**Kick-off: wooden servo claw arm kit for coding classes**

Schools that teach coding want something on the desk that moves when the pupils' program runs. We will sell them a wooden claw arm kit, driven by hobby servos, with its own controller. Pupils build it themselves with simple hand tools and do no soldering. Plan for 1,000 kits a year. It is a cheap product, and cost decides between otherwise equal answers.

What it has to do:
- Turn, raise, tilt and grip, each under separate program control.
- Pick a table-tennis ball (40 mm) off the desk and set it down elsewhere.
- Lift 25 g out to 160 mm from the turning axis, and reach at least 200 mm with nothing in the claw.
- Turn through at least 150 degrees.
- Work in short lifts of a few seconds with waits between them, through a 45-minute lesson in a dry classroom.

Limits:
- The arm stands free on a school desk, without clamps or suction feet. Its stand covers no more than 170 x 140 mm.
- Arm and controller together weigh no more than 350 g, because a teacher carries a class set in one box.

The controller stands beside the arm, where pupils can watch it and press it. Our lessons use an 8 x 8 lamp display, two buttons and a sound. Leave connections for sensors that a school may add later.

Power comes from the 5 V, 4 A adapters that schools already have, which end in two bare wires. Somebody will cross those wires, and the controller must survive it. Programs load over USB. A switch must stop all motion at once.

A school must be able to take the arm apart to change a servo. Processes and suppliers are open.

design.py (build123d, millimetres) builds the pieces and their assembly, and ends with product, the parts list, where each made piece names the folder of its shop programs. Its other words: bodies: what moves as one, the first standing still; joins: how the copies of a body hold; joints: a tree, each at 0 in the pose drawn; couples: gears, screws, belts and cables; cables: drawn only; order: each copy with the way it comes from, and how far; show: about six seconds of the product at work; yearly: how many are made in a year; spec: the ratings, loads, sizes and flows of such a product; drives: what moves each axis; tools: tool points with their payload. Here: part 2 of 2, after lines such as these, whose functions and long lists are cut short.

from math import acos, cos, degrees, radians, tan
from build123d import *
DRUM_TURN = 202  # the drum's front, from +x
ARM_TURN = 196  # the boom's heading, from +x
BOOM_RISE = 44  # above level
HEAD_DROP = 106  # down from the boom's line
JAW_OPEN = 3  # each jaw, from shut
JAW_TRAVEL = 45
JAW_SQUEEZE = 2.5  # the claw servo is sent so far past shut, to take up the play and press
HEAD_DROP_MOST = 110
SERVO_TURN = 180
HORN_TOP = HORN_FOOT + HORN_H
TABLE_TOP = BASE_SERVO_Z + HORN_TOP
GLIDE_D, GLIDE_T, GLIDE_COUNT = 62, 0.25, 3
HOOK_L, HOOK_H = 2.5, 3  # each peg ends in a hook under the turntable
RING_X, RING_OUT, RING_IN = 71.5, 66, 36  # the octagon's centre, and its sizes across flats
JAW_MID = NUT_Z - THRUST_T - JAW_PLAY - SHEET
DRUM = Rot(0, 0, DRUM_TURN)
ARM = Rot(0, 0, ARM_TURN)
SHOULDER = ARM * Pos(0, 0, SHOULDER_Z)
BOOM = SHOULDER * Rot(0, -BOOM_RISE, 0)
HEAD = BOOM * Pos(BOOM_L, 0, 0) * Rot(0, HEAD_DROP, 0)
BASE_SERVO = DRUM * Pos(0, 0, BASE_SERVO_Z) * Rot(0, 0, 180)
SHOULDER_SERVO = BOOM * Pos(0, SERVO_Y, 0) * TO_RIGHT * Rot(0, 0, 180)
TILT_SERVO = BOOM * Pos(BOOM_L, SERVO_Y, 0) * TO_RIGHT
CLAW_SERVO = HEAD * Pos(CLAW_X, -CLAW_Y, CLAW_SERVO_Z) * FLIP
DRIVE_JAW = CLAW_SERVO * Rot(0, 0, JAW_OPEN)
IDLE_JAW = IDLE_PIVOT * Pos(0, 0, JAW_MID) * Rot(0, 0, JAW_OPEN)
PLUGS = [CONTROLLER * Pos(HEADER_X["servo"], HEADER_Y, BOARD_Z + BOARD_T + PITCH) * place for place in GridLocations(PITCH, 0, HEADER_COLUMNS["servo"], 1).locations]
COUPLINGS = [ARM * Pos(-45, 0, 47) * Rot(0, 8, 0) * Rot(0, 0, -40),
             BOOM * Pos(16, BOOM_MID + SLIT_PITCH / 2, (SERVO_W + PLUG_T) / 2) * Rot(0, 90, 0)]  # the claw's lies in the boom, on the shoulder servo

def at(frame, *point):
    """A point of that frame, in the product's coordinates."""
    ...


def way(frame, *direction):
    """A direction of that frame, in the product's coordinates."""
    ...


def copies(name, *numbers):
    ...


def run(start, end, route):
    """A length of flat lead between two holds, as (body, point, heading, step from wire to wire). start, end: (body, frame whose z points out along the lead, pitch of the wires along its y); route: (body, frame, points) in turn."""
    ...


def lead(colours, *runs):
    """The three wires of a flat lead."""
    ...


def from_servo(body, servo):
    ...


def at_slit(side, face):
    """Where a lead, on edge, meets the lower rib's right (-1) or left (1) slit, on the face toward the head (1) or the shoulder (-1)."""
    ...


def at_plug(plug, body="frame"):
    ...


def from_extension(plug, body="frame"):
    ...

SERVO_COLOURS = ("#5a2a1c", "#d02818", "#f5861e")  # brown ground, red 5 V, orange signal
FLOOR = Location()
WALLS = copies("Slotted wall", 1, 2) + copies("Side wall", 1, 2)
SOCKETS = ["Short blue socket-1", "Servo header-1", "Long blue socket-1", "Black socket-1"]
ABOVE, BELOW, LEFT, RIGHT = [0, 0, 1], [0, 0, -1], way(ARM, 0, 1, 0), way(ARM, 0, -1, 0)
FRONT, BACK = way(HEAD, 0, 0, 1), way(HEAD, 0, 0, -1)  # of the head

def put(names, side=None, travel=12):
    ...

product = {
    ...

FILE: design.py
    "joins": [
        *[[wall, disc, "press"] for wall in WALLS for disc in ("Lower disc-1", "Top disc-1")],  # the walls also pinch each other's fingers, on two faces only
        *[[skid, "Turntable-1", "press"] for skid in copies("Skid", 1, 2, 3, 4)],
        # The hooks draw cross plate, foot plate and turntable together; the horn in the turntable's pocket keeps it from sliding back out of them
        *[["Cross plate-1", plate, "press"] for plate in ("Foot plate-1", "Turntable-1")],
        ["Driven cheek-1", "Cross plate-1", "glue"],
        ["Idle cheek-1", "Cross plate-1", "press"],  # it pulls off, to take the boom out
        *[[cheek, "Foot plate-1", "press"] for cheek in ("Driven cheek-1", "Idle cheek-1")],
        *[[rib, side, "press"] for rib in copies("Boom rib", 1, 2) for side in ("Driven boom side-1", "Idle boom side-1")],
        *[[pin, "Idle boom side-1", "press"] for pin in copies("Pivot pin", 1, 2)],
        *[[plate, side, "press"] for plate in ("Head front plate-1", "Head rear plate-1") for side in ("Driven head side-1", "Idle head side-1")],
        *[[key, plate, "press"] for key in copies("Jaw key", 1, 2) for plate in ("Drive jaw inner-1", "Drive jaw outer-1")],
        *[[key, plate, "press"] for key in copies("Jaw key", 3, 4) for plate in copies("Idle jaw plate", 1, 2)],
        *[["Jaw rubber-1", plate, "glue"] for plate in ("Drive jaw inner-1", "Drive jaw outer-1")],  # by its own adhesive
        *[["Jaw rubber-2", plate, "glue"] for plate in copies("Idle jaw plate", 1, 2)],
        *[[socket, "Circuit board-1", "solder"] for socket in SOCKETS],
        # Plugs are held by their contact springs, and pull off by hand
        *[[plug, "Servo header-1", "press"] for plug in copies("Servo plug", 1, 2, 3, 4)],
        ["Servo plug-5", "Extension plug-1", "press"],
        ["Servo plug-6", "Extension plug-2", "press"],
    ],
    # Base, shoulder and tilt have their servo's whole travel. There are no stops: the user's program must keep the head off the desk, the controller and its leads.
    "joints": [
        {"name": "base", "type": "hinge", "on": "frame", "moves": "turntable", "at": [0, 0, TABLE_TOP], "axis": ABOVE,
         "range": [DRUM_TURN - ARM_TURN - SERVO_TURN / 2, DRUM_TURN - ARM_TURN + SERVO_TURN / 2]},
        {"name": "shoulder", "type": "hinge", "on": "turntable", "moves": "boom", "at": at(SHOULDER, 0, 0, 0), "axis": RIGHT, "range": [-BOOM_RISE, SERVO_TURN - BOOM_RISE]},
        {"name": "tilt", "type": "hinge", "on": "boom", "moves": "head", "at": at(HEAD, 0, 0, 0), "axis": RIGHT,
         "range": [HEAD_DROP - HEAD_DROP_MOST, HEAD_DROP - HEAD_DROP_MOST + SERVO_TURN]},
        {"name": "claw", "type": "hinge", "on": "head", "moves": "drive jaw", "at": at(DRIVE_JAW, 0, 0, HORN_TOP), "axis": BACK, "range": [-JAW_OPEN - JAW_SQUEEZE, JAW_TRAVEL - JAW_OPEN]},
        {"name": "idle claw", "type": "hinge", "on": "head", "moves": "idle jaw", "at": at(IDLE_JAW, 0, 0, 0), "axis": BACK},
    ],
    "couples": [{"follows": "idle claw", "drive": "claw", "ratio": -1, "between": ["Idle jaw plate-1", "Drive jaw inner-1"]}],
    # peak is the stall torque at 4.8 V and rated a third of it. The servos run 500 and 600 degrees a second without load;
    # the program ramps base and shoulder to 120 at most, since a step command walks or rocks the free plate
    "drives": [
        {"joint": "base", "by": ["Servo case-1", "Servo output-1"], "rated": 0.05, "peak": 0.15, "speed": 120},
        {"joint": "shoulder", "by": ["Shoulder servo case-1", "Shoulder servo output-1"], "rated": 0.06, "peak": 0.18, "speed": 120},
        {"joint": "tilt", "by": ["Servo case-2", "Servo output-2"], "rated": 0.05, "peak": 0.15, "speed": 500},
        {"joint": "claw", "by": ["Servo case-3", "Servo output-3"], "rated": 0.05, "peak": 0.15, "speed": 500},
    ],
    # Load chart: 25 g out to 160 from the base axis; the plate stands with 25 g at full stretch too, with a margin of 1.3 over its long edge.
    "tools": [{"on": "Head rear plate-1", "at": at(HEAD, RING_X, 0, JAW_MID), "payload_kg": 0.025}],
    # Supply: 5 V, 4 A from the user's adapter into terminal J3, through fuse F2 and through transistor Q2, which blocks crossed wires
    # +5V rail, 4.7 V, 0.2 A: processor U1, the lamp matrix with its driver U2, buttons, buzzer, terminal J4 and socket block J5. It is fed through a fuse and a diode
    #   from the supply, and through another pair from the USB socket J1, which is for programming and never feeds the servos. TVS array U3 guards its data lines.
    # SERVO rail, 5 V, 2.9 A with all four stalled: through transistor Q1, which the stop switch SW1 opens; it starts at 0.5 A, and C1 and C2 carry the surges.
    # Each servo holds its own H-bridge and potentiometer, and takes ground, SERVO through its own self-resetting fuse, and a 50 Hz pulse from one column of header J2:
    #   tilt, 0.7 A: column 1, by the blue, green and yellow extension; claw, 0.7 A: column 2, by the purple, grey and white extension;
    #   shoulder, 0.8 A: column 3; base, 0.7 A: column 4. Wires are AWG 26. There are no brakes, fans or other sensors.
    # The lower rib's slits grip the tilt and claw leads, so no pull reaches the head. A loop in the head gives the tilt its slack, and the loops behind the drum give that of
    # shoulder and base; spare length is folded into the drum and the head. The loose lengths' points are tied to the nearest link
    "cables": [
        *lead(SERVO_COLOURS, run(from_servo("frame", BASE_SERVO), at_plug(PLUGS[3]), [
            ("frame", DRUM, [(-14, 0, 30), (-23, 0, 26), (-31, 0, 26), (-39, -9, 24), (-37, -29, 19)]),
            ("frame", FLOOR, [(4, 51, 14), (-23, 54, 11), (-47, 41, 17), (-65, 27, 27), (-93, 8, 39), (-112, -6, 47), (-123, -18, 47), (-130, -30, 40)])])),
        *lead(SERVO_COLOURS, run(from_servo("boom", SHOULDER_SERVO), at_plug(PLUGS[2]), [
            ("boom", BOOM, [(-13, 8, 0)]),
            ("turntable", ARM, [(-16, -2, 82), (-20, -20, 79)]),
            ("frame", FLOOR, [(6, 39, 72), (-10, 45, 61), (-32, 37, 48), (-51, 19, 38), (-78, 1, 38), (-104, -12, 42), (-121, -21, 43), (-130, -28, 38)])])),
        *lead(SERVO_COLOURS, run(from_servo("boom", TILT_SERVO), at_slit(-1, 1), [
            ("boom", BOOM, [(136, 9, 5), (132, 8, 11), (124, 6, 12), (110, 2, 11), (88, 0, 14), (73, 0, 14), (65, 0, 5), (61, 1, -5)])]),
            run(at_slit(-1, -1), at_plug(COUPLINGS[0]), [
                ("boom", BOOM, [(41, 1, -6), (31, 0, 4), (18, 0, 9), (-4, 0, 9)]),
                ("turntable", ARM, [(-25, 3, 87), (-33, 2, 78)]),
                ("frame", ARM, [(-42, 0, 68)])])),
        *lead(SERVO_COLOURS, run(from_servo("head", CLAW_SERVO), at_slit(1, 1), [
            ("head", HEAD, [(54.5, -3.5, 4), (52, 3, 4), (44, 5, 4), (30, 4, 4), (21, -4, 6), (14, -11, 7), (10.5, -14, 1), (13, -11, -5), (17, -4, -7)]),
            ("boom", BOOM, [(106, 4, -9), (86, 7, -8), (74, 7, -14), (63, 8, -13)])]),
            run(at_slit(1, -1), at_plug(COUPLINGS[1], "boom"), [("boom", BOOM, [(43, 8, -5), (37, 8, 4)])])),
        *lead(("#3f62b5", "#3aa88c", "#e6e87a"), run(from_extension(COUPLINGS[0]), at_plug(PLUGS[0]), [
            ("frame", FLOOR, [(48, 16, 26), (54, 28, 24), (49, 44, 30), (32, 56, 33), (6, 63, 36), (-19, 62, 33), (-50, 58, 28), (-79, 52, 25), (-108, 44, 23), (-128, 38, 23), (-147, 30, 28), (-158, 22, 38),
                              (-162, 12, 52), (-158, 0, 59), (-150, -12, 59), (-141, -21, 53), (-136, -25, 43)])])),
        *lead(("#6a4a96", "#8d8794", "#eeeeee"), run(from_extension(COUPLINGS[1], "boom"), at_plug(PLUGS[1]), [
            ("boom", BOOM, [(-7, 7, 10)]),
            ("turntable", ARM, [(-22, -2, 93), (-31, -13, 79)]),
            ("frame", ARM, [(-38, -24, 54)]),
            ("frame", FLOOR, [(24, 46, 28), (8, 58, 14), (-19, 62, 11), (-43, 57, 12), (-66, 50, 17), (-89, 42, 25), (-113, 34, 30), (-139, 24, 33), (-150, 14, 38),
                              (-147, 5, 43), (-134, 2, 48), (-119, -2, 52), (-118, -12, 54), (-126, -21, 51), (-132, -27, 42)])])),
    ],
    "order": [
        {"group": "stand", "steps": [put("Base plate-1"), put("Lower disc-1", ABOVE), put(copies("Lug screw", 1, 2, 3), BELOW)]},
        put("@stand"),
        {"group": "walls", "steps": [put("Side wall-1"), put(copies("Slotted wall", 1, 2), way(DRUM, 0, -1, 0)), put("Side wall-2", way(DRUM, 0, -1, 0))]},
        put("@walls", ABOVE),
        {"group": "drum lid", "steps": [put("Top disc-1"), put(["Servo case-1", "Servo output-1"], BELOW, 20), put(copies("Ear screw", 1, 2), BELOW, 25)]},
        put("@drum lid", ABOVE, 30),
        *[put(f"Glide disc-{n + 1}", ABOVE) for n in range(GLIDE_COUNT)],
        put("Cross horn-1", ABOVE),
        put("Centre screw-1", ABOVE),
        {"group": "table", "steps": [
            put("Cross plate-1"),
            put("Foot plate-1", BELOW),
            {"group": "skidded disc", "steps": [put("Turntable-1"), put(copies("Skid", 1, 2, 3, 4), BELOW)]},
            {"put": ["@skidded disc"], "path": [way(ARM, 0, HOOK_L, 0), [0, 0, -12]]},
            {"group": "right cheek", "steps": [put("Driven cheek-1"), put("Shoulder horn-1", LEFT), put("Horn ring-1", LEFT), put(copies("Ring screw", 1, 2, 3), RIGHT)]},
            put("@right cheek", RIGHT, 20)]},
        put("@table", ABOVE),
        put(copies("Foot screw", 1, 2), ABOVE),
        {"group": "boom", "steps": [
            put("Driven boom side-1"),
            put(["Shoulder servo case-1", "Shoulder servo output-1"], LEFT, 20),
            put(["Servo case-2", "Servo output-2"], LEFT, 20),
            put(copies("Ear screw", 3, 4, 5, 6), LEFT, 25),
            put(copies("Boom rib", 1, 2), LEFT),
            {"group": "left side", "steps": [put("Idle boom side-1"), put(copies("Pivot pin", 1, 2), RIGHT)]},
            put("@left side", LEFT)]},
        put("@boom", LEFT, 50),
        put("Centre screw-2", RIGHT),
        put("Idle cheek-1", LEFT, 20),
        {"group": "head", "steps": [
            put("Head rear plate-1"),
            put(["Servo case-3", "Servo output-3"], FRONT, 20),
            put(copies("Ear screw", 7, 8), FRONT, 25),
            {"group": "idle jaw", "steps": [put("Idle jaw plate-1"), put(copies("Jaw key", 3, 4), BACK), put("Idle jaw plate-2", BACK), put("Jaw rubber-2", BACK),
                                            put("Thrust washer-1", BACK), put("Jaw screw-1", BACK, 30),
                                            *[put(name, FRONT, 20) for name in ("Thrust washer-2", "Jaw nut-1", "Thrust washer-3", "Jaw spacer-1")]]},
            put("@idle jaw", BACK, 20),
            put("Jaw washer-1", FRONT, 20),
            put("Jaw locknut-1", FRONT, 20),
            {"group": "drive jaw", "steps": [put("Drive jaw outer-1"), put(copies("Jaw key", 1, 2), FRONT), put("Drive jaw inner-1", FRONT), put("Jaw rubber-1", FRONT), put("Claw horn-1", FRONT), put("Horn screw-3", BACK)]},
            put("@drive jaw", BACK, 20),
            put("Centre screw-4", BACK),
            {"group": "right side", "steps": [put("Driven head side-1"), put("Cross horn-2", LEFT), put(copies("Horn screw", 1, 2), RIGHT)]},
            put("@right side", RIGHT, 20),
            put("Head front plate-1", LEFT, 20)]},
        put("@head", RIGHT, 60),
        put("Centre screw-3", RIGHT),
        put("Idle head side-1", LEFT, 20),
        {"group": "controller", "steps": [
            put("Lower cover-1"),
            put(copies("Post", 1, 2, 3, 4), ABOVE),
            put(copies("Post foot", 1, 2, 3, 4), BELOW),
            {"group": "board", "steps": [put("Circuit board-1"), *[put(socket, ABOVE) for socket in SOCKETS]]},
            put("@board", ABOVE),
            put(copies("Post", 5, 6, 7, 8), ABOVE),
            put("Top cover-1", ABOVE),
            put(copies("Cover screw", 1, 2, 3, 4), ABOVE)]},
        put("@controller", ABOVE, 30),
        *[put(plug, ABOVE) for plug in copies("Servo plug", 1, 2, 3, 4)],
        put("Extension plug-1", way(DRUM, -1, 0, 0), 30),
        put("Extension plug-2", way(BOOM, 0, 0, 1), 30),
        *[put(f"Servo plug-{n}", way(coupling, 0, 0, 1), 8) for n, coupling in enumerate(COUPLINGS, 5)],
    ],
    "show": [
        {"move": {"claw": 40, "base": 60, "tilt": 45}, "seconds": 0.8},
        {"move": {"shoulder": -35, "tilt": 40}, "seconds": 0.6},
        {"move": {"claw": -2}, "seconds": 0.4},
        {"move": {"shoulder": 30, "tilt": 95}, "seconds": 0.9},
        {"move": {"base": -60}, "seconds": 1.6},
        {"move": {"shoulder": -35, "tilt": 40}, "seconds": 0.9},
        {"move": {"claw": 40}, "seconds": 0.4},
        {"move": {"shoulder": 0}, "seconds": 0.5},
        {"move": {"base": 0, "tilt": 0, "claw": 0}, "seconds": 0.8},
    ],
    "spec": {"grams": 293, "volts": 5, "watts": 20},
}
